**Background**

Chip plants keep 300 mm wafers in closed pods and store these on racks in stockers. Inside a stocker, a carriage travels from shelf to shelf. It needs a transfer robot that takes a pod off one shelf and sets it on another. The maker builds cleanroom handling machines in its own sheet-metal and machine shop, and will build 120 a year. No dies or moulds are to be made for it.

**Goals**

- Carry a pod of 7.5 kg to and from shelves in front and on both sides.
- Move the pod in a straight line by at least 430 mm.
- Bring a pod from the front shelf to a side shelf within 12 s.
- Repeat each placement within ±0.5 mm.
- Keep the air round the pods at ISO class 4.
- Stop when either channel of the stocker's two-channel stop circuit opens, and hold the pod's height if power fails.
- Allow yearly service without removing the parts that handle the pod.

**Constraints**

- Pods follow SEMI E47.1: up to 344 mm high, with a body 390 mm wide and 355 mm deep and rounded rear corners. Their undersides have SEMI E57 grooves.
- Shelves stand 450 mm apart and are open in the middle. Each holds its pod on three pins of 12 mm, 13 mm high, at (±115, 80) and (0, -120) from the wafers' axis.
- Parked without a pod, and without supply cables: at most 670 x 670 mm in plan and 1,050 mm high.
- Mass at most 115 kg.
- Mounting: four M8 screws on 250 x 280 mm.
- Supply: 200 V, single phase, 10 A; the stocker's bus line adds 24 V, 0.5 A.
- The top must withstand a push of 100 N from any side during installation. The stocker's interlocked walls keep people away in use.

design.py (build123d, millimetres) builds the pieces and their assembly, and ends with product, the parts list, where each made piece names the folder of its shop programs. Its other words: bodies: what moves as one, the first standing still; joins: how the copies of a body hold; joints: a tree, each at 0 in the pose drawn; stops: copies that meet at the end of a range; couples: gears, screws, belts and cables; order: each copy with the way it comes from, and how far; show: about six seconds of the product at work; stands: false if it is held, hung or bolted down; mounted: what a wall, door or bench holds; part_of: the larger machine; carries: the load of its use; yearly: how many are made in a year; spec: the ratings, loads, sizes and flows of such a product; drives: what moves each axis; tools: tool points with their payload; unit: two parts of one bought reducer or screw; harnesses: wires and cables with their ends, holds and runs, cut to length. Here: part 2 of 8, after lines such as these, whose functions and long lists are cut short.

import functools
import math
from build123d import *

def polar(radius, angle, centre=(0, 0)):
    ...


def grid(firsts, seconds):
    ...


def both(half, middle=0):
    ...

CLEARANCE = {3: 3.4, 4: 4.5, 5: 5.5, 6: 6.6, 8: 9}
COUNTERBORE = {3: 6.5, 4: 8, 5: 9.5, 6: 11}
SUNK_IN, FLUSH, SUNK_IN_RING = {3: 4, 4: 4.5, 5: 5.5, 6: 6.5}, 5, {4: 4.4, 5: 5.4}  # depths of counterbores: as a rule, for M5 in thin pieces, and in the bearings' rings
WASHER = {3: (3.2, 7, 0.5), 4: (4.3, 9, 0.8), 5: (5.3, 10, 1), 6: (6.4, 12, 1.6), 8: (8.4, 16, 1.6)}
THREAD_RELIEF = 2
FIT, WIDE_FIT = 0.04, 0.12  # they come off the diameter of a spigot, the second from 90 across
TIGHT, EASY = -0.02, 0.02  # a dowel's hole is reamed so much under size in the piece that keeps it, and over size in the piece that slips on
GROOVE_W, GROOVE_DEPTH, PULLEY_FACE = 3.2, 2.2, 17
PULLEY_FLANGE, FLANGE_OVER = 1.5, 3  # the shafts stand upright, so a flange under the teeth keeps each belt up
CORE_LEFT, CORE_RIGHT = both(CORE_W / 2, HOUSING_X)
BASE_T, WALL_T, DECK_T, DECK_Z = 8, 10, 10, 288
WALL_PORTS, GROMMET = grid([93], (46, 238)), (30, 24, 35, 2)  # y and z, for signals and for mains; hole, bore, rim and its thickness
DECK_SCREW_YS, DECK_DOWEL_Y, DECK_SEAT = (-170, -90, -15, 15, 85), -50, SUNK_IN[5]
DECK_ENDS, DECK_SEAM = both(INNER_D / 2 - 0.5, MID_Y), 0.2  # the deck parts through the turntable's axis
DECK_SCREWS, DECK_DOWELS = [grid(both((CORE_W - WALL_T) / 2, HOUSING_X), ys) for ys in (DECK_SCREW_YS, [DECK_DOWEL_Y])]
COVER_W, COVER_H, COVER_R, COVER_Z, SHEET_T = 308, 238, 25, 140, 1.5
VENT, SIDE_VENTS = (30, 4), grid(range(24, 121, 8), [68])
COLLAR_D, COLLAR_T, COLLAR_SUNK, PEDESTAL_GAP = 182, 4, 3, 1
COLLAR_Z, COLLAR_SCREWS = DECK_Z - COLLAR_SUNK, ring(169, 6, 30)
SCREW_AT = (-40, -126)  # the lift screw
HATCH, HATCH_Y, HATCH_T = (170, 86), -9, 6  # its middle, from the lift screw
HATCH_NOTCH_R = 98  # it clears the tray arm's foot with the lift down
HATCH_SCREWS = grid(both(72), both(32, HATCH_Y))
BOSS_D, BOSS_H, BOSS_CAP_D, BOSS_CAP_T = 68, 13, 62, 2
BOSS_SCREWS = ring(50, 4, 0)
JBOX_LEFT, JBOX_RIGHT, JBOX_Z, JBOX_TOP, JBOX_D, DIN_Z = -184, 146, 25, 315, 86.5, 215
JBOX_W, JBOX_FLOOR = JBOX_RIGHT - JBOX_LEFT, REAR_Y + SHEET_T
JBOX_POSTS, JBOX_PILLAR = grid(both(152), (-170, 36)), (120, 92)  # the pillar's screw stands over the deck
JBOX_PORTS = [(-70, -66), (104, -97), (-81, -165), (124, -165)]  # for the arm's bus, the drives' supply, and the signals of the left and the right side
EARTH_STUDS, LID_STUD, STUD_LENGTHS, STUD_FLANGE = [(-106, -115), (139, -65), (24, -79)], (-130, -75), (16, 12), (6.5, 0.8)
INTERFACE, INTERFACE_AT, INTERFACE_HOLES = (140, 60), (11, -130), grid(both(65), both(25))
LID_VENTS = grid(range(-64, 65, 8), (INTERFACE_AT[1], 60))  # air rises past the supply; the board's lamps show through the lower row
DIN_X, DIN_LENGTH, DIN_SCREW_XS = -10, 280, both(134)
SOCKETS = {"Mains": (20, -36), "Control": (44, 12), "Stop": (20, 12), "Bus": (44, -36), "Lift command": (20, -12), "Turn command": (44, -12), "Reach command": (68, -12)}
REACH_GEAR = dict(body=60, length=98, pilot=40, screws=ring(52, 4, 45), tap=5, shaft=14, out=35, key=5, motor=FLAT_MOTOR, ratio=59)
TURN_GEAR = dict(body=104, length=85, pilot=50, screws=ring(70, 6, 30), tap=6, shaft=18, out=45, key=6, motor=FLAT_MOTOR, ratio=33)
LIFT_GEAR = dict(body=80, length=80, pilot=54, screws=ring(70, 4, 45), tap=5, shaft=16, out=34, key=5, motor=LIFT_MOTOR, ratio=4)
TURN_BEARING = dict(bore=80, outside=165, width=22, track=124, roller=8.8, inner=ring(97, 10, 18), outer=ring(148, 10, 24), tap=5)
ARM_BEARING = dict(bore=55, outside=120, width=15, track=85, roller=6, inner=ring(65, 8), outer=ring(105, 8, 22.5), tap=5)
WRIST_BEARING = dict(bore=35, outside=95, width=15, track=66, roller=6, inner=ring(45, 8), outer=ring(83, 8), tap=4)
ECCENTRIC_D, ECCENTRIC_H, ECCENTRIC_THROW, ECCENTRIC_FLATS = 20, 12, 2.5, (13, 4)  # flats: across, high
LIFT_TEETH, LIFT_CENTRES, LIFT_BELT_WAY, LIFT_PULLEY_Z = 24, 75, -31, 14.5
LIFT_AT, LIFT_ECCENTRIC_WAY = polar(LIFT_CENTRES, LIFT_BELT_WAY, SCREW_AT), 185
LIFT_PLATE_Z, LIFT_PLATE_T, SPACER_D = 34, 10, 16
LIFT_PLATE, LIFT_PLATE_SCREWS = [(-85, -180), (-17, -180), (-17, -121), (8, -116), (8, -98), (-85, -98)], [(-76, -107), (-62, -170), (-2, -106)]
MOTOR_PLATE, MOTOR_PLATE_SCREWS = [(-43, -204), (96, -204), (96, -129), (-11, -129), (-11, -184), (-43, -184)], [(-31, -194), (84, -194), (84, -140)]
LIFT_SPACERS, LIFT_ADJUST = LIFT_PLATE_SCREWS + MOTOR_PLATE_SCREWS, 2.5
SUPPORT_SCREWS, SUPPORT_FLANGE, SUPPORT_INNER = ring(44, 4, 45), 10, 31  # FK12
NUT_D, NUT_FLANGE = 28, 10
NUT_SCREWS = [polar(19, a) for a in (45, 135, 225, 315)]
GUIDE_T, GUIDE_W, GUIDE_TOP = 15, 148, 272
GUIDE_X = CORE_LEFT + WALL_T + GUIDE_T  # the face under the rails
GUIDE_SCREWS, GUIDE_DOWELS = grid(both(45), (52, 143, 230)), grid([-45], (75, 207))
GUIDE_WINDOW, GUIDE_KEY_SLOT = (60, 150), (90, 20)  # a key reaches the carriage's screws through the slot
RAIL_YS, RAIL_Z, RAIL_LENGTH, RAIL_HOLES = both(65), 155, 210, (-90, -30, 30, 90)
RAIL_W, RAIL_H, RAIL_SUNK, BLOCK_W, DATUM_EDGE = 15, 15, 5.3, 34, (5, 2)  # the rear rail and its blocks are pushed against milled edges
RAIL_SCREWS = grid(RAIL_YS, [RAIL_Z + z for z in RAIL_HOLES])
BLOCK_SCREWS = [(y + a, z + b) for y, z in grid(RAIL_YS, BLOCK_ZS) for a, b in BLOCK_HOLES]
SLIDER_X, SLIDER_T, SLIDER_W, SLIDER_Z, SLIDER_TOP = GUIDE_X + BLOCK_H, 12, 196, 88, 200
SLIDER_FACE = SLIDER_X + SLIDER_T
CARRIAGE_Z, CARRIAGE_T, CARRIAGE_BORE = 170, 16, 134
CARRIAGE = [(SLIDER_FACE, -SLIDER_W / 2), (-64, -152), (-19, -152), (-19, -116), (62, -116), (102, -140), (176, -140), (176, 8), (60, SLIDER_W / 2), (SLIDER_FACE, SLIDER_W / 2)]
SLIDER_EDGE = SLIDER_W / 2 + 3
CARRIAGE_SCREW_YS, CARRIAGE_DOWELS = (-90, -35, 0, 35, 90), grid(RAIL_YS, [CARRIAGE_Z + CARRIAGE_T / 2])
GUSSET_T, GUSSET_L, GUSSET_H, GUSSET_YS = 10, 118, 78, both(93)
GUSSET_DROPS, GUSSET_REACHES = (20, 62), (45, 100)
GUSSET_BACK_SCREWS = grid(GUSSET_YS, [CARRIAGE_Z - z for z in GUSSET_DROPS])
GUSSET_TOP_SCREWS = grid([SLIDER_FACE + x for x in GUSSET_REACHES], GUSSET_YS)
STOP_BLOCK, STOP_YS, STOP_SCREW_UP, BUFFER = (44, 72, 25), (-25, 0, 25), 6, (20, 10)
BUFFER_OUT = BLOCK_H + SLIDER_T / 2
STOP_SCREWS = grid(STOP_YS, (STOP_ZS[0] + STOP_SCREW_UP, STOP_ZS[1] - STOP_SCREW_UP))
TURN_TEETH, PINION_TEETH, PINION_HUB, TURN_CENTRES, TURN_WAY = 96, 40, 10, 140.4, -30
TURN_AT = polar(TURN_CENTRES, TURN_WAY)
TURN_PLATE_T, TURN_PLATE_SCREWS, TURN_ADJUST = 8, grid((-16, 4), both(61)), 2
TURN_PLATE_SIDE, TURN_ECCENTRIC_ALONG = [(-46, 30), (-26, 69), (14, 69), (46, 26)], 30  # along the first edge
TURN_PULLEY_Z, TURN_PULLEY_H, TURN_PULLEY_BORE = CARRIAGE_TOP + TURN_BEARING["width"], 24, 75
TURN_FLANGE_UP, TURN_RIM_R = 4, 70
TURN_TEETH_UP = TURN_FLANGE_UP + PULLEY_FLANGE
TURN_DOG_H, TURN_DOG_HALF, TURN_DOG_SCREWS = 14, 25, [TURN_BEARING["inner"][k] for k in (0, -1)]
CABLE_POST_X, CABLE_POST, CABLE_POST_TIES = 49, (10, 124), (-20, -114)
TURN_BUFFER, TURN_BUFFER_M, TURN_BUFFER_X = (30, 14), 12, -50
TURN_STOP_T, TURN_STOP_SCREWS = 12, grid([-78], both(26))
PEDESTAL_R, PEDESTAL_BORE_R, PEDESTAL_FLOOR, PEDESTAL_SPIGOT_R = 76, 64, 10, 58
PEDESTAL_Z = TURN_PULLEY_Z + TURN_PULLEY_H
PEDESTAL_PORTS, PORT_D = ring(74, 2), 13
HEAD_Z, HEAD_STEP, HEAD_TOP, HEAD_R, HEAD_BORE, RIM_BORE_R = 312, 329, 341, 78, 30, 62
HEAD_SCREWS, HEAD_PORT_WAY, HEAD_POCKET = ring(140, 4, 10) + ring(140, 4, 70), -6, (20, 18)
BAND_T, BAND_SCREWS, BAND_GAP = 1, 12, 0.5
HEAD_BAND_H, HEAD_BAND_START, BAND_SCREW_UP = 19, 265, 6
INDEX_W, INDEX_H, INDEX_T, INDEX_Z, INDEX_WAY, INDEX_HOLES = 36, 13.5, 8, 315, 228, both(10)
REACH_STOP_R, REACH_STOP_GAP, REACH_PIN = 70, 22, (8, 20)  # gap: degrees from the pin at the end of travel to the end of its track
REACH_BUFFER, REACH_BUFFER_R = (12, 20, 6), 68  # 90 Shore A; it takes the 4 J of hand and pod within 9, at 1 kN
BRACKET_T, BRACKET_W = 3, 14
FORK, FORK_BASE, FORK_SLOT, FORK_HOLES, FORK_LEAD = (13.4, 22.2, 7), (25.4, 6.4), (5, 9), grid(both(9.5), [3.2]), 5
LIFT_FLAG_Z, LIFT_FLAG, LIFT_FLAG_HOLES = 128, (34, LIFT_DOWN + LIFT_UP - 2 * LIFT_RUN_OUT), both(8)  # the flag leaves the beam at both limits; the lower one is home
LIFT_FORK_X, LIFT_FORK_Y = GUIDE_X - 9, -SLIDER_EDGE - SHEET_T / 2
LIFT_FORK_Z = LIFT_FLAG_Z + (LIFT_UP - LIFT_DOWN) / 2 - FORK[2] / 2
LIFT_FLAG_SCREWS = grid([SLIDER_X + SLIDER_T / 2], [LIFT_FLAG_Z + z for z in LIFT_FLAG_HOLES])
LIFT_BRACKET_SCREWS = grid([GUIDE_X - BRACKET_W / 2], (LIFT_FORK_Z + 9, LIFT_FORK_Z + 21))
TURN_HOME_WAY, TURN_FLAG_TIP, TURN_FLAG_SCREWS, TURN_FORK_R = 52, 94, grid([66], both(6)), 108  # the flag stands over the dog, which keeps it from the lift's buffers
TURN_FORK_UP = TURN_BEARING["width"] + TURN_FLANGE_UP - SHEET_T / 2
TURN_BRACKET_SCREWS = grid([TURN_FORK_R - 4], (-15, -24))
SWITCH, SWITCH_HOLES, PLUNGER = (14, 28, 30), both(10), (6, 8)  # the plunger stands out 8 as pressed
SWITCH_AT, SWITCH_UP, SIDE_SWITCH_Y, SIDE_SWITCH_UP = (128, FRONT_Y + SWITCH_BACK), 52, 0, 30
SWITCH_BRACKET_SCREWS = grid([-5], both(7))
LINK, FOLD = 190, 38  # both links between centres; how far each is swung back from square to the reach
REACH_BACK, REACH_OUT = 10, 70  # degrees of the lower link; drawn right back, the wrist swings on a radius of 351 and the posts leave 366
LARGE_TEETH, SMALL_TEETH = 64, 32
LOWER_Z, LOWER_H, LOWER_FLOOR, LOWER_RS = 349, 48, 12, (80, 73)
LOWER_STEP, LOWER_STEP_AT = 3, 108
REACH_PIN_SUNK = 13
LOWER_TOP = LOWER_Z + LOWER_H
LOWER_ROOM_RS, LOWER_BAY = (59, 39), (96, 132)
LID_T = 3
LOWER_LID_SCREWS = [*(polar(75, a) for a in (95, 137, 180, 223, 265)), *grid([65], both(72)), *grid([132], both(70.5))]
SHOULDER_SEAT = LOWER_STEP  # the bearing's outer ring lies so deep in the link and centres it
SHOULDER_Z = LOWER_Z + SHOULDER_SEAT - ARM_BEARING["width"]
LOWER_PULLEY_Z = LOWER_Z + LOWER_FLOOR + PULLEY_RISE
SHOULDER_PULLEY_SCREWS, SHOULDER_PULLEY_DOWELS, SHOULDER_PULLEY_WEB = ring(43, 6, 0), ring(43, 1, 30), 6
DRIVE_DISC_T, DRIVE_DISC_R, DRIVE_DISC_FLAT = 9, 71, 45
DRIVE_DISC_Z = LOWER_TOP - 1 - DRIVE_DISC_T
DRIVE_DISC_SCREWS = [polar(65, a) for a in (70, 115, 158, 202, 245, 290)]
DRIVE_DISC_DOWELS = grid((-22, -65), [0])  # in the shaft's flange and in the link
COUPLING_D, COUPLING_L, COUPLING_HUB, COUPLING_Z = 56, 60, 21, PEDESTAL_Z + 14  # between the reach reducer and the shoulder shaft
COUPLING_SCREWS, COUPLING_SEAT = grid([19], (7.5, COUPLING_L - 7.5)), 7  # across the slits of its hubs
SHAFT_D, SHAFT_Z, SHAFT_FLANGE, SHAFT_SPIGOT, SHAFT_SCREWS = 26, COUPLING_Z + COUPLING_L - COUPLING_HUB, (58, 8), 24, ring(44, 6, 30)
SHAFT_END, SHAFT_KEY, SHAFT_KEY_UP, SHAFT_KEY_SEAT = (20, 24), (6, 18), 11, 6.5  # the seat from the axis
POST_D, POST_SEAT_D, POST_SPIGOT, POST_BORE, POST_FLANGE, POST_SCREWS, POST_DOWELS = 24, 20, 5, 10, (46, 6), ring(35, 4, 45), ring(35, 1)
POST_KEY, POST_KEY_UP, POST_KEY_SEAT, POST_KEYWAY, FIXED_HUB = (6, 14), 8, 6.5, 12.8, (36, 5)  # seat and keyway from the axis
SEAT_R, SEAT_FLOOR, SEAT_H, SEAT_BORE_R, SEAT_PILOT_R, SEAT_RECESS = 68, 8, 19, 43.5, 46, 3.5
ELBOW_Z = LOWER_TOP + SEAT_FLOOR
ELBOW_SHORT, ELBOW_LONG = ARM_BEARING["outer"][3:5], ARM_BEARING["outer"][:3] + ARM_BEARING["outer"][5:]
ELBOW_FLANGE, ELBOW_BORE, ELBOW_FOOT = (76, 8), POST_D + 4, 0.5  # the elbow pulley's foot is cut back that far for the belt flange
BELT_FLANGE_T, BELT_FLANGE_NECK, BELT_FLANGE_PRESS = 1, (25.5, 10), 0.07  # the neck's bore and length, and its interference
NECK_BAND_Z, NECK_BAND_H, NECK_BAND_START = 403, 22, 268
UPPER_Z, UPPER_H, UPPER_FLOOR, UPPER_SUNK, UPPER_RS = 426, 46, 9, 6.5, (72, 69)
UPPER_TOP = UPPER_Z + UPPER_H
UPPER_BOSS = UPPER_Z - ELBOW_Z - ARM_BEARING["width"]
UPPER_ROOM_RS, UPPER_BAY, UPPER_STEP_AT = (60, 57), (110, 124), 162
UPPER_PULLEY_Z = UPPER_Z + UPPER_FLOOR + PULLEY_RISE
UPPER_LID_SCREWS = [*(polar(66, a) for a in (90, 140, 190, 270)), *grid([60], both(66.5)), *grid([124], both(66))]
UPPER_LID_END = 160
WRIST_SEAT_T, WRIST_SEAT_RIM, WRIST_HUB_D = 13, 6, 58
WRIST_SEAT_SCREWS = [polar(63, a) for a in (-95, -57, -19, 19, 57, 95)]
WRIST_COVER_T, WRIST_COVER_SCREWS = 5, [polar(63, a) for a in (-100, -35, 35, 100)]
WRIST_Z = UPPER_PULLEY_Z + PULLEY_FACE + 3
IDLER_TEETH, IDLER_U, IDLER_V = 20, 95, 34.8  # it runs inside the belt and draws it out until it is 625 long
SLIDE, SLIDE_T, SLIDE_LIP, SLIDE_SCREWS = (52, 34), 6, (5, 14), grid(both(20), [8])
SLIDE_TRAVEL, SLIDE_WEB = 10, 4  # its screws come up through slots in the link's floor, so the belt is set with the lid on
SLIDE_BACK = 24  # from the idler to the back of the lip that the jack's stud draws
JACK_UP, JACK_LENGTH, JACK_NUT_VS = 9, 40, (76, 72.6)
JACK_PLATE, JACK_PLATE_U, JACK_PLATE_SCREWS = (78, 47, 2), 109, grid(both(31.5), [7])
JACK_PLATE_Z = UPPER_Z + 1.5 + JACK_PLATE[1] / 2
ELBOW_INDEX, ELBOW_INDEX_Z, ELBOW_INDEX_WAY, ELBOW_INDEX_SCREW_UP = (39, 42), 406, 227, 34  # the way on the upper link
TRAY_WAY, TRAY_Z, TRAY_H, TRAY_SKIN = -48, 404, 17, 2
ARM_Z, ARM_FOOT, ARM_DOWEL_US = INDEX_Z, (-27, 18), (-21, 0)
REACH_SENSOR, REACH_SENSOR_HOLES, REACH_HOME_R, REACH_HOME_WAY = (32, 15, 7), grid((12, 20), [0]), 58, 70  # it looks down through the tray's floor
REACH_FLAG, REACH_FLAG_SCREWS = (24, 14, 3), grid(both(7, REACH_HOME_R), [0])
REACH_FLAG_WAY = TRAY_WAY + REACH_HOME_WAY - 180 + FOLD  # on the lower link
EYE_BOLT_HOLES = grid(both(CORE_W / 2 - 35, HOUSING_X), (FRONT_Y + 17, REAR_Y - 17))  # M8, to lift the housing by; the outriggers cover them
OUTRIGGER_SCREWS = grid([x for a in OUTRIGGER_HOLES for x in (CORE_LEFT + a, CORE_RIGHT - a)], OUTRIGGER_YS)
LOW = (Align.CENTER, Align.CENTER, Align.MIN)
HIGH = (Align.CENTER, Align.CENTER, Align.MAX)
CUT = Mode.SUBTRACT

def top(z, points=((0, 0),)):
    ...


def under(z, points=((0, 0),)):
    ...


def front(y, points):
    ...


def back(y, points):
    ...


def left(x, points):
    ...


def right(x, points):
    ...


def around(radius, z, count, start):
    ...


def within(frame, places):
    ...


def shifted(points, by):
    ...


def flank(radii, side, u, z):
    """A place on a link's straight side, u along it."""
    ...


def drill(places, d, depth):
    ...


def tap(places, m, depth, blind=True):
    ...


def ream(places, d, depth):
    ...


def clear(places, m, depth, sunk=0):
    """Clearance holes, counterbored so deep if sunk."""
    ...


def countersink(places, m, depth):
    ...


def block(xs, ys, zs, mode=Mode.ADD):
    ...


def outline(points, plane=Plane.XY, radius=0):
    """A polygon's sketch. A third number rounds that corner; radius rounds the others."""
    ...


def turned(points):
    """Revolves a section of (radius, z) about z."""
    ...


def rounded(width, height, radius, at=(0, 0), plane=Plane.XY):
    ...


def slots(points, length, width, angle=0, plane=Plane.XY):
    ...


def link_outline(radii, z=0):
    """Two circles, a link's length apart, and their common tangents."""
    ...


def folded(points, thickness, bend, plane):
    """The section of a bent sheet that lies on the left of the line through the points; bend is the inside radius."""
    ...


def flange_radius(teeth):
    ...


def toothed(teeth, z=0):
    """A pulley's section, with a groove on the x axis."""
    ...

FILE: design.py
def deck_half(ys):
    """It comes off with the arm in place, so that the motors and their reducers can be lifted out."""
    with BuildPart() as deck:
        block((CORE_LEFT, CORE_RIGHT), ys, (0, DECK_T))
        drill(top(DECK_T), 2 * PEDESTAL_R + 6, DECK_T)
        drill(top(DECK_T), COLLAR_D + 0.5, COLLAR_SUNK)
        clear(top(DECK_T, DECK_SCREWS), 5, DECK_T)
        extrude(slots([(x + math.copysign(WALL_T / 2, x), y) for x, y in DECK_SCREWS], WALL_T + COUNTERBORE[5], COUNTERBORE[5], plane=Plane.XY.offset(DECK_T)), -DECK_SEAT, mode=CUT)
        tap(top(DECK_T, COLLAR_SCREWS), 3, DECK_T, blind=False)
        tap(top(DECK_T, OUTRIGGER_SCREWS), 6, DECK_T, blind=False)
        tap(top(DECK_T, EYE_BOLT_HOLES), 8, DECK_T, blind=False)
    return deck.part


def make_deck():
    with BuildPart() as deck:
        add(deck_half((DECK_ENDS[0], -DECK_SEAM / 2)))
        drill(top(DECK_T, [SCREW_AT]), 58, DECK_T)
        tap(top(DECK_T, shifted(HATCH_SCREWS, SCREW_AT)), 8, DECK_T, blind=False)
        ream(top(DECK_T, DECK_DOWELS), 4 + EASY, DECK_T)
    return deck.part


def make_rear_deck():
    return deck_half((DECK_SEAM / 2, DECK_ENDS[1]))


def make_deck_collar():
    """Its narrow gap round the pedestal keeps the air flowing into the housing."""
    bore = PEDESTAL_R + PEDESTAL_GAP
    with BuildPart() as collar:
        turned([(bore, 0), (COLLAR_D / 2, 0), (COLLAR_D / 2, COLLAR_SUNK), (COLLAR_D / 2 - 1, COLLAR_T), (bore, COLLAR_T)])
        countersink(top(COLLAR_T, COLLAR_SCREWS), 3, COLLAR_T)
    return collar.part


def make_bearing_plate():
    """It is shifted in its wide holes until the lift screw runs true, then clamped."""
    with BuildPart() as plate:
        extrude(rounded(*HATCH, 4, (0, HATCH_Y)), HATCH_T)
        drill(top(HATCH_T), 28, HATCH_T)
        drill(top(HATCH_T, [(-SCREW_AT[0], -SCREW_AT[1])]), 2 * HATCH_NOTCH_R, HATCH_T)
        drill(top(HATCH_T, HATCH_SCREWS), 10, HATCH_T)
        tap(top(HATCH_T, BOSS_SCREWS), 5, HATCH_T, blind=False)
    return plate.part


def make_bearing_boss():
    """The screw's top bearing floats in it, and it lifts off over that bearing."""
    with BuildPart() as boss:
        turned([(13, 0), (BOSS_D / 2, 0), (BOSS_D / 2, 5), (BOSS_CAP_D / 2, BOSS_H), (13.5, BOSS_H), (13, BOSS_H - 1)])  # bearing 6000
        clear(top(BOSS_H, BOSS_SCREWS), 5, BOSS_H)
    return boss.part


def make_boss_cap():
    with BuildPart() as cap:
        Cylinder(BOSS_CAP_D / 2, BOSS_CAP_T, align=LOW)
        clear(top(BOSS_CAP_T, BOSS_SCREWS), 5, BOSS_CAP_T)
    return cap.part


def make_junction_box():
    """A pan with four folded walls and open corners; its floor lies on y = 0."""
    w, low, high, corner = JBOX_W / 2, JBOX_Z - DIN_Z, JBOX_TOP - DIN_Z, 2 * SHEET_T + 0.5
    with BuildPart() as pan:
        extrude(folded([(-w, JBOX_D), (-w, 0), (w, 0), (w, JBOX_D)], SHEET_T, SHEET_T, Plane.XY.offset(low + corner)), high - low - 2 * corner)
        extrude(folded([(JBOX_D, high), (0, high), (0, low), (JBOX_D, low)], SHEET_T, SHEET_T, Plane.YZ), w - corner, both=True)
        clear(front(0, JBOX_POSTS + [(DIN_X + x, 0) for x in DIN_SCREW_XS]), 4, SHEET_T)
        clear(front(0, [JBOX_PILLAR]), 4, SHEET_T)
        drill(front(0, EARTH_STUDS), STUD_FLANGE[0] + 0.5, SHEET_T)
        clear(front(0, shifted(INTERFACE_HOLES, INTERFACE_AT)), 3, SHEET_T)
        drill(front(0, JBOX_PORTS), GROMMET[0], SHEET_T)
        drill(right(w, SOCKETS.values()), 16.2, SHEET_T)
    return pan.part


def make_junction_lid():
    with BuildPart() as lid:
        extrude(rounded(JBOX_W, JBOX_TOP - JBOX_Z, 3, (0, (JBOX_Z + JBOX_TOP) / 2 - DIN_Z), Plane.XZ), -SHEET_T)
        clear(front(0, JBOX_POSTS + [JBOX_PILLAR]), 4, SHEET_T)
        extrude(slots(LID_VENTS, *VENT, 90, Plane.XZ), -SHEET_T, mode=CUT)
    return lid.part


def make_interface_board():  # it fuses and shares out the 24 V, links the stop circuit and switches the lift's brake
    return board(INTERFACE, INTERFACE_HOLES)


def switch_bracket(up):  # it holds a cover's switch so far over the floor
    outside = SWITCH[0] / 2 + BRACKET_T
    with BuildPart() as bracket:
        extrude(folded([(-12, 0), (outside, 0), (outside, up + SWITCH[2] / 2)], BRACKET_T, BRACKET_T, Plane.XZ), 13, both=True)
        clear(under(0, SWITCH_BRACKET_SCREWS), 3, BRACKET_T)
        tap(right(outside, [(0, up + z) for z in SWITCH_HOLES]), 3, BRACKET_T, blind=False)
    return bracket.part


def make_switch_bracket():
    return switch_bracket(SWITCH_UP)


def make_side_switch_bracket():
    return switch_bracket(SIDE_SWITCH_UP)


# ================================================================ lift
def make_lift_spacer():
    with BuildPart() as spacer:
        Cylinder(SPACER_D / 2, LIFT_PLATE_Z - BASE_T, align=LOW)
        clear(under(0), 6, LIFT_PLATE_Z - BASE_T)
    return spacer.part


def make_belt_eccentric():
    """Turned about its screw with a spanner, it pushes a reducer along its slots until the belt is tight."""
    across, high = ECCENTRIC_FLATS
    with BuildPart() as cam:
        Cylinder(ECCENTRIC_D / 2, ECCENTRIC_H, align=LOW)
        for side in (-1, 1):
            block(both(ECCENTRIC_D), (side * across / 2, side * ECCENTRIC_D), (ECCENTRIC_H - high, ECCENTRIC_H), CUT)
        clear(top(ECCENTRIC_H, [(ECCENTRIC_THROW, 0)]), 5, ECCENTRIC_H)
    return cam.part


def lift_eccentrics(z):
    """The place of the screw, with the eccentric at half its throw against the reducer."""
    return [Pos(*polar((LIFT_GEAR["body"] + ECCENTRIC_D) / 2, LIFT_ECCENTRIC_WAY, LIFT_AT), z) * Rot(0, 0, LIFT_ECCENTRIC_WAY + 90) * Pos(ECCENTRIC_THROW, 0, 0)]


def turn_eccentrics(z):
    """Likewise, against the two rear edges of the turn plate."""
    (u0, v0), (u1, v1) = TURN_PLATE_SIDE[:2]
    way = math.degrees(math.atan2(v1 - v0, u1 - u0))
    return [Pos(u0, side * v0, z) * Rot(0, 0, side * way) * Pos(TURN_ECCENTRIC_ALONG + ECCENTRIC_THROW, side * ECCENTRIC_D / 2, 0) for side in (-1, 1)]


def make_lift_plate():
    """It carries the screw's fixed bearing and the belt's eccentric."""
    with BuildPart() as plate:
        extrude(outline(LIFT_PLATE, radius=6), LIFT_PLATE_T)
        clear(top(LIFT_PLATE_T, LIFT_PLATE_SCREWS), 6, LIFT_PLATE_T)
        drill(top(LIFT_PLATE_T, [SCREW_AT]), 30, LIFT_PLATE_T)
        tap(top(LIFT_PLATE_T, shifted(SUPPORT_SCREWS, SCREW_AT)), 4, LIFT_PLATE_T, blind=False)
        tap(lift_eccentrics(LIFT_PLATE_T), 5, LIFT_PLATE_T, blind=False)
    return plate.part


def make_motor_plate():
    """It slides with the lift's reducer to tighten the belt; its screws are reached from above, through the service opening."""
    with BuildPart() as plate:
        extrude(outline(MOTOR_PLATE, radius=6), LIFT_PLATE_T)
        drill(top(LIFT_PLATE_T, [LIFT_AT]), LIFT_GEAR["pilot"], LIFT_PLATE_T)
        clear(top(LIFT_PLATE_T, shifted(LIFT_GEAR["screws"], LIFT_AT)), 5, LIFT_PLATE_T)
        extrude(slots(MOTOR_PLATE_SCREWS, CLEARANCE[6] + 2 * LIFT_ADJUST, CLEARANCE[6], LIFT_BELT_WAY), LIFT_PLATE_T, mode=CUT)
    return plate.part


def make_guide_plate():
    """The rails' face is x = 0."""
    edge = RAIL_YS[1] - RAIL_W / 2
    with BuildPart() as plate:
        block((-GUIDE_T, 0), both(GUIDE_W / 2), (BASE_T, GUIDE_TOP))
        block((0, DATUM_EDGE[1]), (edge - DATUM_EDGE[0], edge), (BASE_T, GUIDE_TOP))
        extrude(rounded(*GUIDE_WINDOW, 15, (0, RAIL_Z), Plane.YZ), -GUIDE_T, mode=CUT)
        extrude(slots([(0, CARRIAGE_Z + CARRIAGE_T / 2)], *GUIDE_KEY_SLOT, plane=Plane.YZ), -GUIDE_T, mode=CUT)
        ream(right(0, GUIDE_DOWELS), 6 + TIGHT, GUIDE_T)
        tap(right(0, RAIL_SCREWS), 4, GUIDE_T, blind=False)
        tap(right(0, GUIDE_SCREWS), 6, GUIDE_T, blind=False)
        clear(left(-GUIDE_T, STOP_SCREWS), 6, GUIDE_T, sunk=SUNK_IN[6])
        tap(front(-GUIDE_W / 2, shifted(LIFT_BRACKET_SCREWS, (-GUIDE_X, 0))), 3, 8)
    return plate.part


def make_lift_stop():
    with BuildPart() as stop:
        Box(*STOP_BLOCK, align=(Align.MIN, Align.CENTER, Align.CENTER))
        tap(left(0, grid(STOP_YS, [STOP_SCREW_UP])), 6, 19)
        tap(top(STOP_BLOCK[2] / 2, grid([BUFFER_OUT], STOP_YS)), 6, 14)
    return stop.part


def make_slider_plate():
    edge = RAIL_YS[1] - BLOCK_W / 2
    with BuildPart() as plate:
        block((0, SLIDER_T), both(SLIDER_EDGE), (SLIDER_Z, SLIDER_TOP))
        block((-DATUM_EDGE[1], 0), (edge - DATUM_EDGE[0], edge), (SLIDER_Z, SLIDER_TOP))
        tap(front(-SLIDER_EDGE, shifted(LIFT_FLAG_SCREWS, (-SLIDER_X, 0))), 3, 8)
        clear(right(SLIDER_T, BLOCK_SCREWS), 4, SLIDER_T, sunk=SUNK_IN[4])
        clear(left(0, grid(CARRIAGE_SCREW_YS, [CARRIAGE_Z + CARRIAGE_T / 2])), 6, SLIDER_T, sunk=SUNK_IN[6])
        clear(left(0, GUSSET_BACK_SCREWS), 5, SLIDER_T, sunk=SUNK_IN[5])
        ream(left(0, CARRIAGE_DOWELS), 6 + EASY, SLIDER_T)
    return plate.part


def make_lift_flag():
    with BuildPart() as flag:
        extrude(rounded(*LIFT_FLAG, 1.5, (SLIDER_FACE - LIFT_FLAG[0] / 2, LIFT_FLAG_Z), Plane.XZ), SHEET_T)
        clear(back(0, LIFT_FLAG_SCREWS), 3, SHEET_T)
    return flag.part


def lift_fork_place():
    return Pos(LIFT_FORK_X, LIFT_FORK_Y, LIFT_FORK_Z) * Rot(0, 0, -90)


def make_lift_sensor_bracket():
    low = LIFT_FORK_Z - BRACKET_T
    with BuildPart() as bracket:
        extrude(folded([(LIFT_FORK_Y - 15, low), (-GUIDE_W / 2, low), (-GUIDE_W / 2, low + 29)], BRACKET_T, BRACKET_T, Plane.YZ.offset(GUIDE_X)), -BRACKET_W)
        clear(back(-GUIDE_W / 2, LIFT_BRACKET_SCREWS), 3, BRACKET_T)
        tap(within(lift_fork_place(), top(0, FORK_HOLES)), 3, BRACKET_T, blind=False)
    return bracket.part


def make_gusset():
    with BuildPart() as gusset:
        extrude(outline([(0, 0), (0, -GUSSET_H), (20, -GUSSET_H), (GUSSET_L, -20), (GUSSET_L, 0)], Plane.XZ), GUSSET_T / 2, both=True)
        tap(left(0, [(0, -z) for z in GUSSET_DROPS]), 5, 12)
        tap(top(0, grid(GUSSET_REACHES, [0])), 5, 12)
    return gusset.part


def make_carriage_plate():
    drive = Pos(*TURN_AT) * Rot(0, 0, TURN_WAY)
    with BuildPart() as plate:
        extrude(outline([CARRIAGE[0], *[(*p, 8) for p in CARRIAGE[1:-1]], CARRIAGE[-1]]), CARRIAGE_T)
        drill(top(CARRIAGE_T), CARRIAGE_BORE, CARRIAGE_T)
        tap(top(CARRIAGE_T, TURN_BEARING["outer"]), 5, CARRIAGE_T, blind=False)
        extrude(slots([polar(40 - TURN_ADJUST, TURN_WAY, TURN_AT)], TURN_GEAR["body"] + 82, TURN_GEAR["body"] + 2, TURN_WAY), CARRIAGE_T, mode=CUT)
        tap(within(drive, top(CARRIAGE_T, TURN_PLATE_SCREWS)), 6, CARRIAGE_T, blind=False)
        drill(top(CARRIAGE_T, [SCREW_AT]), NUT_D + 0.5, CARRIAGE_T)
        tap(top(CARRIAGE_T, shifted(NUT_SCREWS, SCREW_AT)), 5, CARRIAGE_T, blind=False)
        clear(top(CARRIAGE_T, GUSSET_TOP_SCREWS), 5, CARRIAGE_T)
        tap(left(SLIDER_FACE, grid(CARRIAGE_SCREW_YS, [CARRIAGE_T / 2])), 6, 13)
        ream(left(SLIDER_FACE, shifted(CARRIAGE_DOWELS, (0, -CARRIAGE_Z))), 6 + TIGHT, 12)
        tap(within(drive, turn_eccentrics(CARRIAGE_T)), 5, CARRIAGE_T, blind=False)
        tap(under(0, TURN_STOP_SCREWS), 5, CARRIAGE_T, blind=False)
        tap(within(Rot(0, 0, TURN_HOME_WAY), top(CARRIAGE_T, TURN_BRACKET_SCREWS)), 3, 8)
    return plate.part


# ================================================================ turntable
def make_turn_plate():  # it carries the turn reducer and slides to tighten the belt
    with BuildPart() as plate:
        extrude(outline(TURN_PLATE_SIDE + [(u, -v) for u, v in TURN_PLATE_SIDE[::-1]], radius=6), TURN_PLATE_T)
        drill(top(TURN_PLATE_T), TURN_GEAR["pilot"], TURN_PLATE_T)
        clear(top(TURN_PLATE_T, TURN_GEAR["screws"]), 6, TURN_PLATE_T)
        extrude(slots(TURN_PLATE_SCREWS, CLEARANCE[6] + 2 * TURN_ADJUST, CLEARANCE[6]), TURN_PLATE_T, mode=CUT)
    return plate.part


def make_turn_pulley():
    with BuildPart() as pulley:
        extrude(toothed(TURN_TEETH, TURN_TEETH_UP), PULLEY_FACE)
        with Locations((0, 0, TURN_TEETH_UP)):
            Cylinder(TURN_RIM_R, TURN_PULLEY_H - TURN_TEETH_UP, align=LOW)
            Cylinder(flange_radius(TURN_TEETH), PULLEY_FLANGE, align=HIGH)
        Cylinder(PEDESTAL_SPIGOT_R - WIDE_FIT / 2, TURN_PULLEY_H, align=LOW)
        Cylinder((TURN_BEARING["bore"] - FIT) / 2, 3, align=HIGH)
        drill(top(TURN_PULLEY_H), TURN_PULLEY_BORE, TURN_PULLEY_H + 3)
        drill(top(TURN_PULLEY_H), 2 * PEDESTAL_SPIGOT_R, 2)
        drill(top(TURN_PULLEY_H), 88, 14)  # room for the cables to bend
        clear(top(TURN_PULLEY_H, TURN_BEARING["inner"]), 5, TURN_PULLEY_H)
        tap(under(TURN_FLANGE_UP, TURN_FLAG_SCREWS), 3, 8)
    return pulley.part


def make_turn_flag():  # it lies under the pulley's flange and passes below the belt
    half = [(60, 11), (73, 11), (80, 4), (TURN_FLAG_TIP, 4)]
    with BuildPart() as flag:
        extrude(outline(half + [(x, -y) for x, y in half[::-1]], radius=1), -SHEET_T)
        clear(top(0, TURN_FLAG_SCREWS), 3, SHEET_T)
    return flag.part


def turn_fork_place():
    """On its bracket, with the slot toward the turntable's axis."""
    return back(-FORK[2] / 2, [(TURN_FORK_R, TURN_FORK_UP)])[0] * Rot(0, 0, 90)


def make_turn_sensor_bracket():
    face = -FORK[2] / 2
    with BuildPart() as bracket:
        extrude(folded([(-30, 0), (face, 0), (face, TURN_FORK_UP + 15)], BRACKET_T, BRACKET_T, Plane.YZ.offset(TURN_BRACKET_SCREWS[0][0])), BRACKET_W / 2, both=True)
        clear(under(0, TURN_BRACKET_SCREWS), 3, BRACKET_T)
        tap(within(turn_fork_place(), top(0, FORK_HOLES)), 3, BRACKET_T, blind=False)
    return bracket.part


def make_turn_dog():
    with BuildPart() as dog:
        Cylinder(PEDESTAL_SPIGOT_R - 1, TURN_DOG_H, align=HIGH)
        drill(top(0), TURN_BEARING["bore"] + 1, TURN_DOG_H)
        extrude(outline([(0, 0), polar(80, -TURN_DOG_HALF), polar(80, TURN_DOG_HALF)]), -TURN_DOG_H, mode=Mode.INTERSECT)
        clear(under(-TURN_DOG_H, TURN_DOG_SCREWS), 5, TURN_DOG_H, sunk=SUNK_IN[5])
        tap(top(0, [(CABLE_POST_X, 0)]), 6, TURN_DOG_H, blind=False)
    return dog.part


def make_cable_post():  # it hangs from the dog and winds the coil of cables under the reach motor
    diameter, length = CABLE_POST
    with BuildPart() as rod:
        turned([(0, -length), (diameter / 2, -length, 2), (diameter / 2, 0), (2.3, 0), (2.3, THREAD_RELIEF), (3, THREAD_RELIEF), (3, 10.4), (2.4, 11), (0, 11)])  # the stud is M6
        drill(front(-diameter / 2, grid([0], CABLE_POST_TIES)), 4, diameter)  # for cable ties, and for a tommy bar
    return rod.part


def make_turn_stop():
    nose = TURN_BUFFER_X + TURN_BUFFER_M
    with BuildPart() as stop:
        extrude(outline([(-86, -34), (-70, -34), (nose, -10), (nose, 10), (-70, 34), (-86, 34)], radius=4), -TURN_STOP_T)
        clear(top(0, TURN_STOP_SCREWS), 5, TURN_STOP_T)
        tap(top(0, [(TURN_BUFFER_X, 0)]), TURN_BUFFER_M, TURN_STOP_T, blind=False)
    return stop.part


def make_pedestal():
    height, spigot = HEAD_Z - PEDESTAL_Z, PEDESTAL_SPIGOT_R - WIDE_FIT / 2
    with BuildPart() as pedestal:
        turned([(0, -2), (spigot, -2), (spigot, 0.3), (PEDESTAL_R, 0.3), (PEDESTAL_R, height), (PEDESTAL_BORE_R, height), (PEDESTAL_BORE_R, PEDESTAL_FLOOR - 2, 2), (0, PEDESTAL_FLOOR - 2)])
        drill(under(-2), REACH_GEAR["pilot"], PEDESTAL_FLOOR)
        clear(under(-2, REACH_GEAR["screws"] + TURN_BEARING["inner"]), 5, PEDESTAL_FLOOR)
        drill(under(-2, PEDESTAL_PORTS), PORT_D, PEDESTAL_FLOOR)
        tap(top(height, HEAD_SCREWS), 6, 15)
        drill(within(Pos(0, 0, COUPLING_Z - PEDESTAL_Z) * Rot(0, 0, -FOLD), back(PEDESTAL_R, COUPLING_SCREWS[1:])), COUNTERBORE[6], 20)  # to reach the coupling's upper screw
    return pedestal.part


def make_turntable_head():
    """It closes the pedestal and carries the shoulder bearing and, on its hollow spigot, the fixed shoulder pulley."""
    step, seat, end, collar = HEAD_STEP - HEAD_Z, SHOULDER_Z - HEAD_Z, LOWER_PULLEY_Z - HEAD_Z, RIM_BORE_R - WIDE_FIT / 2
    pilot, spigot, pad = PEDESTAL_BORE_R - WIDE_FIT / 2, (ARM_BEARING["bore"] - FIT) / 2, INDEX_Z + INDEX_H / 2 - HEAD_Z
    nose = spigot - FIT / 2  # the bearing slides over the pulley's seat
    with BuildPart() as head:
        turned([(HEAD_BORE / 2, -3), (pilot, -3), (pilot, 0), (PEDESTAL_R, 0), (PEDESTAL_R, step), (collar, step),
                (collar, seat - 2), (39, seat - 2), (39, seat), (spigot, seat), (spigot, end - 7), (nose, end - 6), (nose, end), (HEAD_BORE / 2, end)])
        clear(top(step, HEAD_SCREWS), 6, step)
        tap(top(seat, ARM_BEARING["inner"]), 5, 13)
        tap(top(end, SHOULDER_PULLEY_SCREWS), 4, 12)
        ream(top(end, SHOULDER_PULLEY_DOWELS), 4 + TIGHT, 8)
        for way in (INDEX_WAY, TRAY_WAY + 90):
            tap(within(Rot(0, 0, way), right(PEDESTAL_R, grid(INDEX_HOLES, [pad]))), 5, 14)
        ream(within(Rot(0, 0, TRAY_WAY), back(PEDESTAL_R, grid(ARM_DOWEL_US, [pad]))), 5 + TIGHT, 15)
        drill(around(PEDESTAL_R, pad, 1, HEAD_PORT_WAY), 10, 24)  # the cables' way out
        drill(under(-3, [polar(51, HEAD_PORT_WAY)]), *HEAD_POCKET)
    return head.part


def make_turntable_rim():
    """It stands round the shoulder bearing and carries the band. The reach pin runs in a sunk track, whose ends back the buffers."""
    track, height = HEAD_TOP - HEAD_STEP, HEAD_TOP - HEAD_STEP + REACH_BUFFER[2]
    first, last = reach_track()
    with BuildPart() as rim:
        turned([(RIM_BORE_R, 0), (HEAD_R, 0), (HEAD_R, height), (RIM_BORE_R, height)])
        extrude(outline([(0, 0), *(polar(2 * HEAD_R, way) for way in (first, (first + last) / 2, last))], Plane.XY.offset(track)), height, mode=CUT)
        clear(top(height, HEAD_SCREWS), 6, height, sunk=height - track + SUNK_IN[6])
        tap(around(HEAD_R, BAND_SCREW_UP, BAND_SCREWS, HEAD_BAND_START), 3, 7)
    return rim.part


def reach_track():
    return (-FOLD - REACH_BACK - REACH_STOP_GAP, -FOLD + REACH_OUT + REACH_STOP_GAP)


def make_reach_buffer():
    with BuildPart() as pad:
        Box(*REACH_BUFFER, align=LOW)
    return pad.part


def band(radius, height):
    """A rolled strip that shields a bearing's gap; its butt seam lies between two screws."""
    with BuildPart() as strip:
        turned([(radius, 0), (radius + BAND_T, 0), (radius + BAND_T, height), (radius, height)])
        with Locations(Rot(0, 0, 180 + 180 / BAND_SCREWS) * Pos(radius, 0, 0)):
            Box(4 * BAND_T, BAND_GAP, height, align=LOW, mode=CUT)
        clear(around(radius + BAND_T, BAND_SCREW_UP, BAND_SCREWS, 0), 3, 2 * BAND_T)
    return strip.part


def make_shoulder_band():
    return band(HEAD_R, HEAD_BAND_H)


def make_elbow_band():
    return band(SEAT_R, NECK_BAND_H)


def datum_block(radius, width, height, screws_up):
    """A block whose hollow back sits on a drum about the z axis; its flat face is the datum for setting the axis to zero."""
    with BuildPart() as pad:
        block((radius - 5, radius + INDEX_T), both(width / 2), (0, height))
        Cylinder(radius, height, align=LOW, mode=CUT)
        clear(right(radius + INDEX_T, grid(INDEX_HOLES, [screws_up])), 5, INDEX_T + 5, sunk=FLUSH)
    return pad.part


def make_turntable_block():
    return datum_block(PEDESTAL_R, INDEX_W, INDEX_H, INDEX_H / 2)


def make_elbow_block():
    return datum_block(UPPER_RS[0], *ELBOW_INDEX, ELBOW_INDEX_SCREW_UP)


# ================================================================ arm: each link runs along x from its inner joint
def slide_slots(side):
    return [(IDLER_U + u, side * (IDLER_V + v)) for u, v in SLIDE_SCREWS]


def cut_slide_slots(side, floor):  # recessed for the screws' heads; the slide covers them
    for width, height in ((CLEARANCE[4], floor), (WASHER[4][1] + 0.5, floor - SLIDE_WEB)):
        extrude(slots(slide_slots(side), SLIDE_TRAVEL + width, width, 90), height, mode=CUT)

def make_lower_link():
    elbow, ledge = (LINK, 0), DRIVE_DISC_Z - LOWER_Z
    with BuildPart() as link:
        extrude(link_outline(LOWER_RS), LOWER_H)
        block((LOWER_STEP_AT, 2 * LINK), both(LINK), (0, LOWER_STEP), CUT)
        extrude(link_outline(LOWER_ROOM_RS, LOWER_FLOOR), LOWER_H, mode=CUT)
        extrude(rounded(*LOWER_BAY, 10, (LINK / 2, 0), Plane.XY.offset(LOWER_FLOOR)), LOWER_H, mode=CUT)
        drill(top(LOWER_H), 2 * DRIVE_DISC_R, LOWER_H - ledge)
        drill(top(LOWER_FLOOR), 92, LOWER_FLOOR)
        drill(under(0), ARM_BEARING["outside"], SHOULDER_SEAT)
        clear(top(LOWER_FLOOR, ARM_BEARING["outer"]), 5, LOWER_FLOOR, sunk=FLUSH)
        tap(top(ledge, DRIVE_DISC_SCREWS), 5, 15)
        ream(top(ledge, DRIVE_DISC_DOWELS[1:]), 5 + TIGHT, 10)
        ream(under(0, [(-REACH_STOP_R, 0)]), REACH_PIN[0] + TIGHT, REACH_PIN_SUNK)
        drill(top(LOWER_FLOOR, [elbow]), POST_SEAT_D, LOWER_FLOOR)
        clear(under(LOWER_STEP, shifted(POST_SCREWS, elbow)), 5, LOWER_FLOOR, sunk=FLUSH)
        ream(top(LOWER_FLOOR, shifted(POST_DOWELS, elbow)), 4 + TIGHT, LOWER_FLOOR)
        drill(top(LOWER_H, [elbow]), 2 * SEAT_PILOT_R, SEAT_RECESS)
        tap(top(LOWER_H, shifted(ELBOW_LONG, elbow)), 5, 15)
        cut_slide_slots(1, LOWER_FLOOR)
        clear(back(LOWER_RS[0], [(IDLER_U, LOWER_FLOOR + JACK_UP)]), 5, 15)
        drill(back(LOWER_RS[0], [(IDLER_U, LOWER_FLOOR + JACK_UP)]), 12, LOWER_RS[0] - JACK_NUT_VS[0])  # spot face
        tap(top(LOWER_H, LOWER_LID_SCREWS), 3, 7)
    return link.part


def make_lower_lid():
    with BuildPart() as lid:
        extrude(link_outline(LOWER_RS), LID_T)
        drill(top(LID_T, [(LINK, 0)]), 2 * SEAT_R + 1, LID_T)
        block((LINK - 6, 2 * LINK), both(LINK), (0, LID_T), CUT)
        countersink(top(LID_T, LOWER_LID_SCREWS), 3, LID_T)
        tap(within(Rot(0, 0, REACH_FLAG_WAY), top(LID_T, REACH_FLAG_SCREWS)), 3, LID_T, blind=False)
    return lid.part


def make_reach_flag():
    length, width, thickness = REACH_FLAG
    with BuildPart() as flag:
        extrude(rounded(length, width, 2, (REACH_HOME_R, 0)), thickness)
        countersink(top(thickness, REACH_FLAG_SCREWS), 3, thickness)
    return flag.part


def make_shoulder_pulley():  # it stands still on the turntable
    with BuildPart() as pulley:
        extrude(toothed(LARGE_TEETH), PULLEY_FACE)
        Cylinder(flange_radius(LARGE_TEETH), PULLEY_FLANGE, align=HIGH)
        Cylinder(34, 3, align=HIGH)
        drill(under(-3), ARM_BEARING["bore"], 3)
        drill(top(PULLEY_FACE), SHAFT_FLANGE[0] + 6, PULLEY_FACE - SHOULDER_PULLEY_WEB)
        drill(under(0), HEAD_BORE, SHOULDER_PULLEY_WEB)
        clear(within(Rot(0, 0, -SHOULDER_CLOCK), under(0, SHOULDER_PULLEY_SCREWS)), 4, SHOULDER_PULLEY_WEB)
        ream(within(Rot(0, 0, -SHOULDER_CLOCK), under(0, SHOULDER_PULLEY_DOWELS)), 4 + EASY, SHOULDER_PULLEY_WEB)
    return pulley.part


def make_shoulder_shaft():  # from the coupling on the reach reducer to the drive disc
    length, (flange_d, flange_t), end, spigot = DRIVE_DISC_Z - SHAFT_Z, SHAFT_FLANGE, (SHAFT_END[0] - FIT / 2) / 2, (SHAFT_SPIGOT - FIT) / 2
    with BuildPart() as shaft:
        turned([(0, 0), (end - 1, 0), (end, 1), (end, SHAFT_END[1], 1), (SHAFT_D / 2, SHAFT_END[1]), (SHAFT_D / 2, length - flange_t, 1.5), (flange_d / 2, length - flange_t),
                (flange_d / 2, length), (spigot, length), (spigot, length + 4), (0, length + 4)])
        extrude(slots([(0, SHAFT_KEY_UP)], SHAFT_KEY[1], SHAFT_KEY[0], 90, Plane.YZ.offset(SHAFT_KEY_SEAT)), 4, mode=CUT)
        tap(top(length, SHAFT_SCREWS), 5, flange_t, blind=False)
        ream(top(length, DRIVE_DISC_DOWELS[:1]), 5 + TIGHT, flange_t)
    return shaft.part


def make_drive_disc():
    with BuildPart() as disc:
        Cylinder(DRIVE_DISC_R - WIDE_FIT / 2, DRIVE_DISC_T, align=LOW)
        block((DRIVE_DISC_FLAT, LINK), both(LINK), (0, DRIVE_DISC_T), CUT)
        drill(top(DRIVE_DISC_T), SHAFT_SPIGOT, DRIVE_DISC_T)
        clear(top(DRIVE_DISC_T, SHAFT_SCREWS + DRIVE_DISC_SCREWS), 5, DRIVE_DISC_T, sunk=FLUSH)
        ream(top(DRIVE_DISC_T, DRIVE_DISC_DOWELS), 5 + EASY, DRIVE_DISC_T)
    return disc.part


def make_elbow_post():  # it holds the fixed elbow pulley still on the lower link
    flange_d, flange_t = POST_FLANGE
    teeth, seat = UPPER_PULLEY_Z - LOWER_Z - LOWER_FLOOR, (POST_SEAT_D - FIT) / 2
    shoulder, thread = teeth - FIXED_HUB[1], teeth + PULLEY_FACE  # M20 x 1 from there up
    with BuildPart() as post:
        turned([(POST_BORE / 2, -POST_SPIGOT), (seat, -POST_SPIGOT), (seat, 0), (flange_d / 2, 0), (flange_d / 2, flange_t), (POST_D / 2, flange_t, 1), (POST_D / 2, shoulder), (seat, shoulder),
                (seat, thread - 1), (9.2, thread - 1), (9.2, thread + 1), (POST_SEAT_D / 2, thread + 1), (POST_SEAT_D / 2, thread + 11.3), (9.3, thread + 12), (POST_BORE / 2, thread + 12)])
        extrude(slots([(0, teeth + POST_KEY_UP)], POST_KEY[1], POST_KEY[0], 90, Plane.YZ.offset(POST_KEY_SEAT)), 4, mode=CUT)
        tap(top(flange_t, POST_SCREWS), 5, flange_t, blind=False)
        ream(top(flange_t, POST_DOWELS), 4 + EASY, flange_t)
    return post.part


def make_elbow_pulley():  # it hangs under the elbow bearing and turns the upper link
    height, (flange_d, flange_t), spigot = ELBOW_Z - LOWER_PULLEY_Z, ELBOW_FLANGE, (ARM_BEARING["bore"] - FIT) / 2
    with BuildPart() as pulley:
        extrude(toothed(SMALL_TEETH, ELBOW_FOOT), PULLEY_FACE - ELBOW_FOOT)
        turned([(0, PULLEY_FACE), (22, PULLEY_FACE), (22, height - flange_t), (flange_d / 2, height - flange_t), (flange_d / 2, height), (spigot, height), (spigot, height + 3), (0, height + 3)])
        drill(under(0), ELBOW_BORE, height + 3)
        clear(top(height, ARM_BEARING["inner"][::2]), 5, flange_t)
    return pulley.part


def make_belt_flange():  # it is pressed into the elbow pulley from below
    (bore, length), neck, rim = BELT_FLANGE_NECK, (ELBOW_BORE + BELT_FLANGE_PRESS) / 2, flange_radius(SMALL_TEETH)
    with BuildPart() as flange:
        turned([(bore / 2, -BELT_FLANGE_T), (rim, -BELT_FLANGE_T), (rim, 0), (neck, 0), (neck, length - 1), (neck - 0.3, length), (bore / 2, length)])
    return flange.part


def make_elbow_seat():
    pilot, pocket = SEAT_PILOT_R - WIDE_FIT / 2, ARM_BEARING["outside"] / 2
    with BuildPart() as seat:
        turned([(SEAT_BORE_R, -3), (pilot, -3), (pilot, 0), (SEAT_R, 0), (SEAT_R, SEAT_H), (pocket + 0.5, SEAT_H), (pocket, SEAT_H - 1), (pocket, SEAT_FLOOR), (SEAT_BORE_R, SEAT_FLOOR)])
        clear(top(SEAT_FLOOR, ELBOW_LONG), 5, SEAT_FLOOR)
        tap(top(SEAT_FLOOR, ELBOW_SHORT), 5, SEAT_FLOOR, blind=False)
        tap(around(SEAT_R, NECK_BAND_Z + BAND_SCREW_UP - LOWER_TOP, BAND_SCREWS, NECK_BAND_START - 180 + FOLD), 3, 5.5)
    return seat.part


def make_upper_link():
    wrist = (LINK, 0)
    with BuildPart() as link:
        extrude(link_outline(UPPER_RS), UPPER_H)
        extrude(link_outline(UPPER_ROOM_RS, UPPER_FLOOR), UPPER_H, mode=CUT)
        extrude(rounded(*UPPER_BAY, 10, (LINK / 2, 0), Plane.XY.offset(UPPER_FLOOR)), UPPER_H, mode=CUT)
        block((UPPER_STEP_AT, 2 * LINK), both(LINK), (0, UPPER_FLOOR), CUT)
        Cylinder(39, UPPER_BOSS, align=HIGH)
        Cylinder((ARM_BEARING["bore"] - FIT) / 2, UPPER_BOSS + 3, align=HIGH)
        drill(top(UPPER_FLOOR), ELBOW_BORE, UPPER_H)
        clear(top(UPPER_FLOOR, ARM_BEARING["inner"]), 5, UPPER_FLOOR + UPPER_BOSS, sunk=UPPER_SUNK)
        cut_slide_slots(-1, UPPER_FLOOR)
        clear(front(-UPPER_RS[0], [(IDLER_U, UPPER_FLOOR + JACK_UP)]), 5, 11)
        tap(within(flank(UPPER_RS, -1, JACK_PLATE_U, JACK_PLATE_Z - UPPER_Z), top(0, JACK_PLATE_SCREWS)), 4, 14, blind=False)
        tap(within(Rot(0, 0, ELBOW_INDEX_WAY), right(UPPER_RS[0], grid(INDEX_HOLES, [ELBOW_INDEX_Z + ELBOW_INDEX_SCREW_UP - UPPER_Z]))), 5, 15, blind=False)
        tap(top(UPPER_H, UPPER_LID_SCREWS), 3, 7)
        tap(top(UPPER_H, shifted(WRIST_SEAT_SCREWS, wrist)), 5, 12)
        tap(under(UPPER_FLOOR, shifted(WRIST_COVER_SCREWS, wrist)), 3, 7)
    return link.part


def make_upper_lid():
    with BuildPart() as lid:
        extrude(link_outline(UPPER_RS), LID_T)
        drill(top(LID_T, [(LINK, 0)]), 2 * UPPER_RS[1] + 1, LID_T)
        block((UPPER_LID_END, 2 * LINK), both(LINK), (0, LID_T), CUT)
        countersink(top(LID_T, UPPER_LID_SCREWS), 3, LID_T)
    return lid.part


def make_fixed_pulley():
    with BuildPart() as pulley:
        extrude(toothed(SMALL_TEETH), PULLEY_FACE)
        Cylinder(flange_radius(SMALL_TEETH), PULLEY_FLANGE, align=HIGH)
        Cylinder(FIXED_HUB[0] / 2, FIXED_HUB[1], align=HIGH)
        drill(top(PULLEY_FACE), POST_SEAT_D, PULLEY_FACE + FIXED_HUB[1])
        block((0, POST_KEYWAY), both(POST_KEY[0] / 2), (-FIXED_HUB[1], PULLEY_FACE), CUT)  # keyway to DIN 6885
    return pulley.part


def make_idler_slide():
    with BuildPart() as slide:
        extrude(rounded(*SLIDE, 3, (0, SLIDE_BACK - SLIDE[1] / 2)), SLIDE_T)
        block(both(10), (SLIDE_BACK - SLIDE_LIP[0], SLIDE_BACK), (0, SLIDE_LIP[1]))
        tap(top(SLIDE_T, SLIDE_SCREWS), 4, SLIDE_T, blind=False)
        tap(top(SLIDE_T), 6, SLIDE_T, blind=False)
        tap(back(SLIDE_BACK, [(0, JACK_UP)]), 5, SLIDE_LIP[0], blind=False)
    return slide.part


def make_jack_plate():
    width, height, thickness = JACK_PLATE
    with BuildPart() as plate:
        extrude(rounded(width, height, 2), thickness)
        clear(top(thickness, JACK_PLATE_SCREWS), 4, thickness)
        drill(top(thickness, [(IDLER_U - JACK_PLATE_U, UPPER_Z + UPPER_FLOOR + JACK_UP - JACK_PLATE_Z)]), 6, thickness)
    return plate.part


def make_wrist_seat():  # the wrist bearing hangs in it
    pocket, pilot, bore = WRIST_BEARING["outside"] / 2, UPPER_ROOM_RS[1] - WIDE_FIT / 2, WRIST_HUB_D / 2 + 0.5
    ceiling = WRIST_Z + WRIST_BEARING["width"] - UPPER_TOP
    with BuildPart() as seat:
        turned([(pocket, -3), (pilot, -3), (pilot, 0), (UPPER_RS[1], 0), (UPPER_RS[1], WRIST_SEAT_RIM), (56, WRIST_SEAT_RIM), (52, WRIST_SEAT_T), (bore, WRIST_SEAT_T),
                (bore, ceiling + 2), (36, ceiling + 2), (36, ceiling), (pocket, ceiling)])
        tap(top(WRIST_SEAT_T, WRIST_BEARING["outer"]), 4, WRIST_SEAT_T, blind=False)
        clear(top(WRIST_SEAT_RIM, WRIST_SEAT_SCREWS), 5, WRIST_SEAT_RIM)
    return seat.part
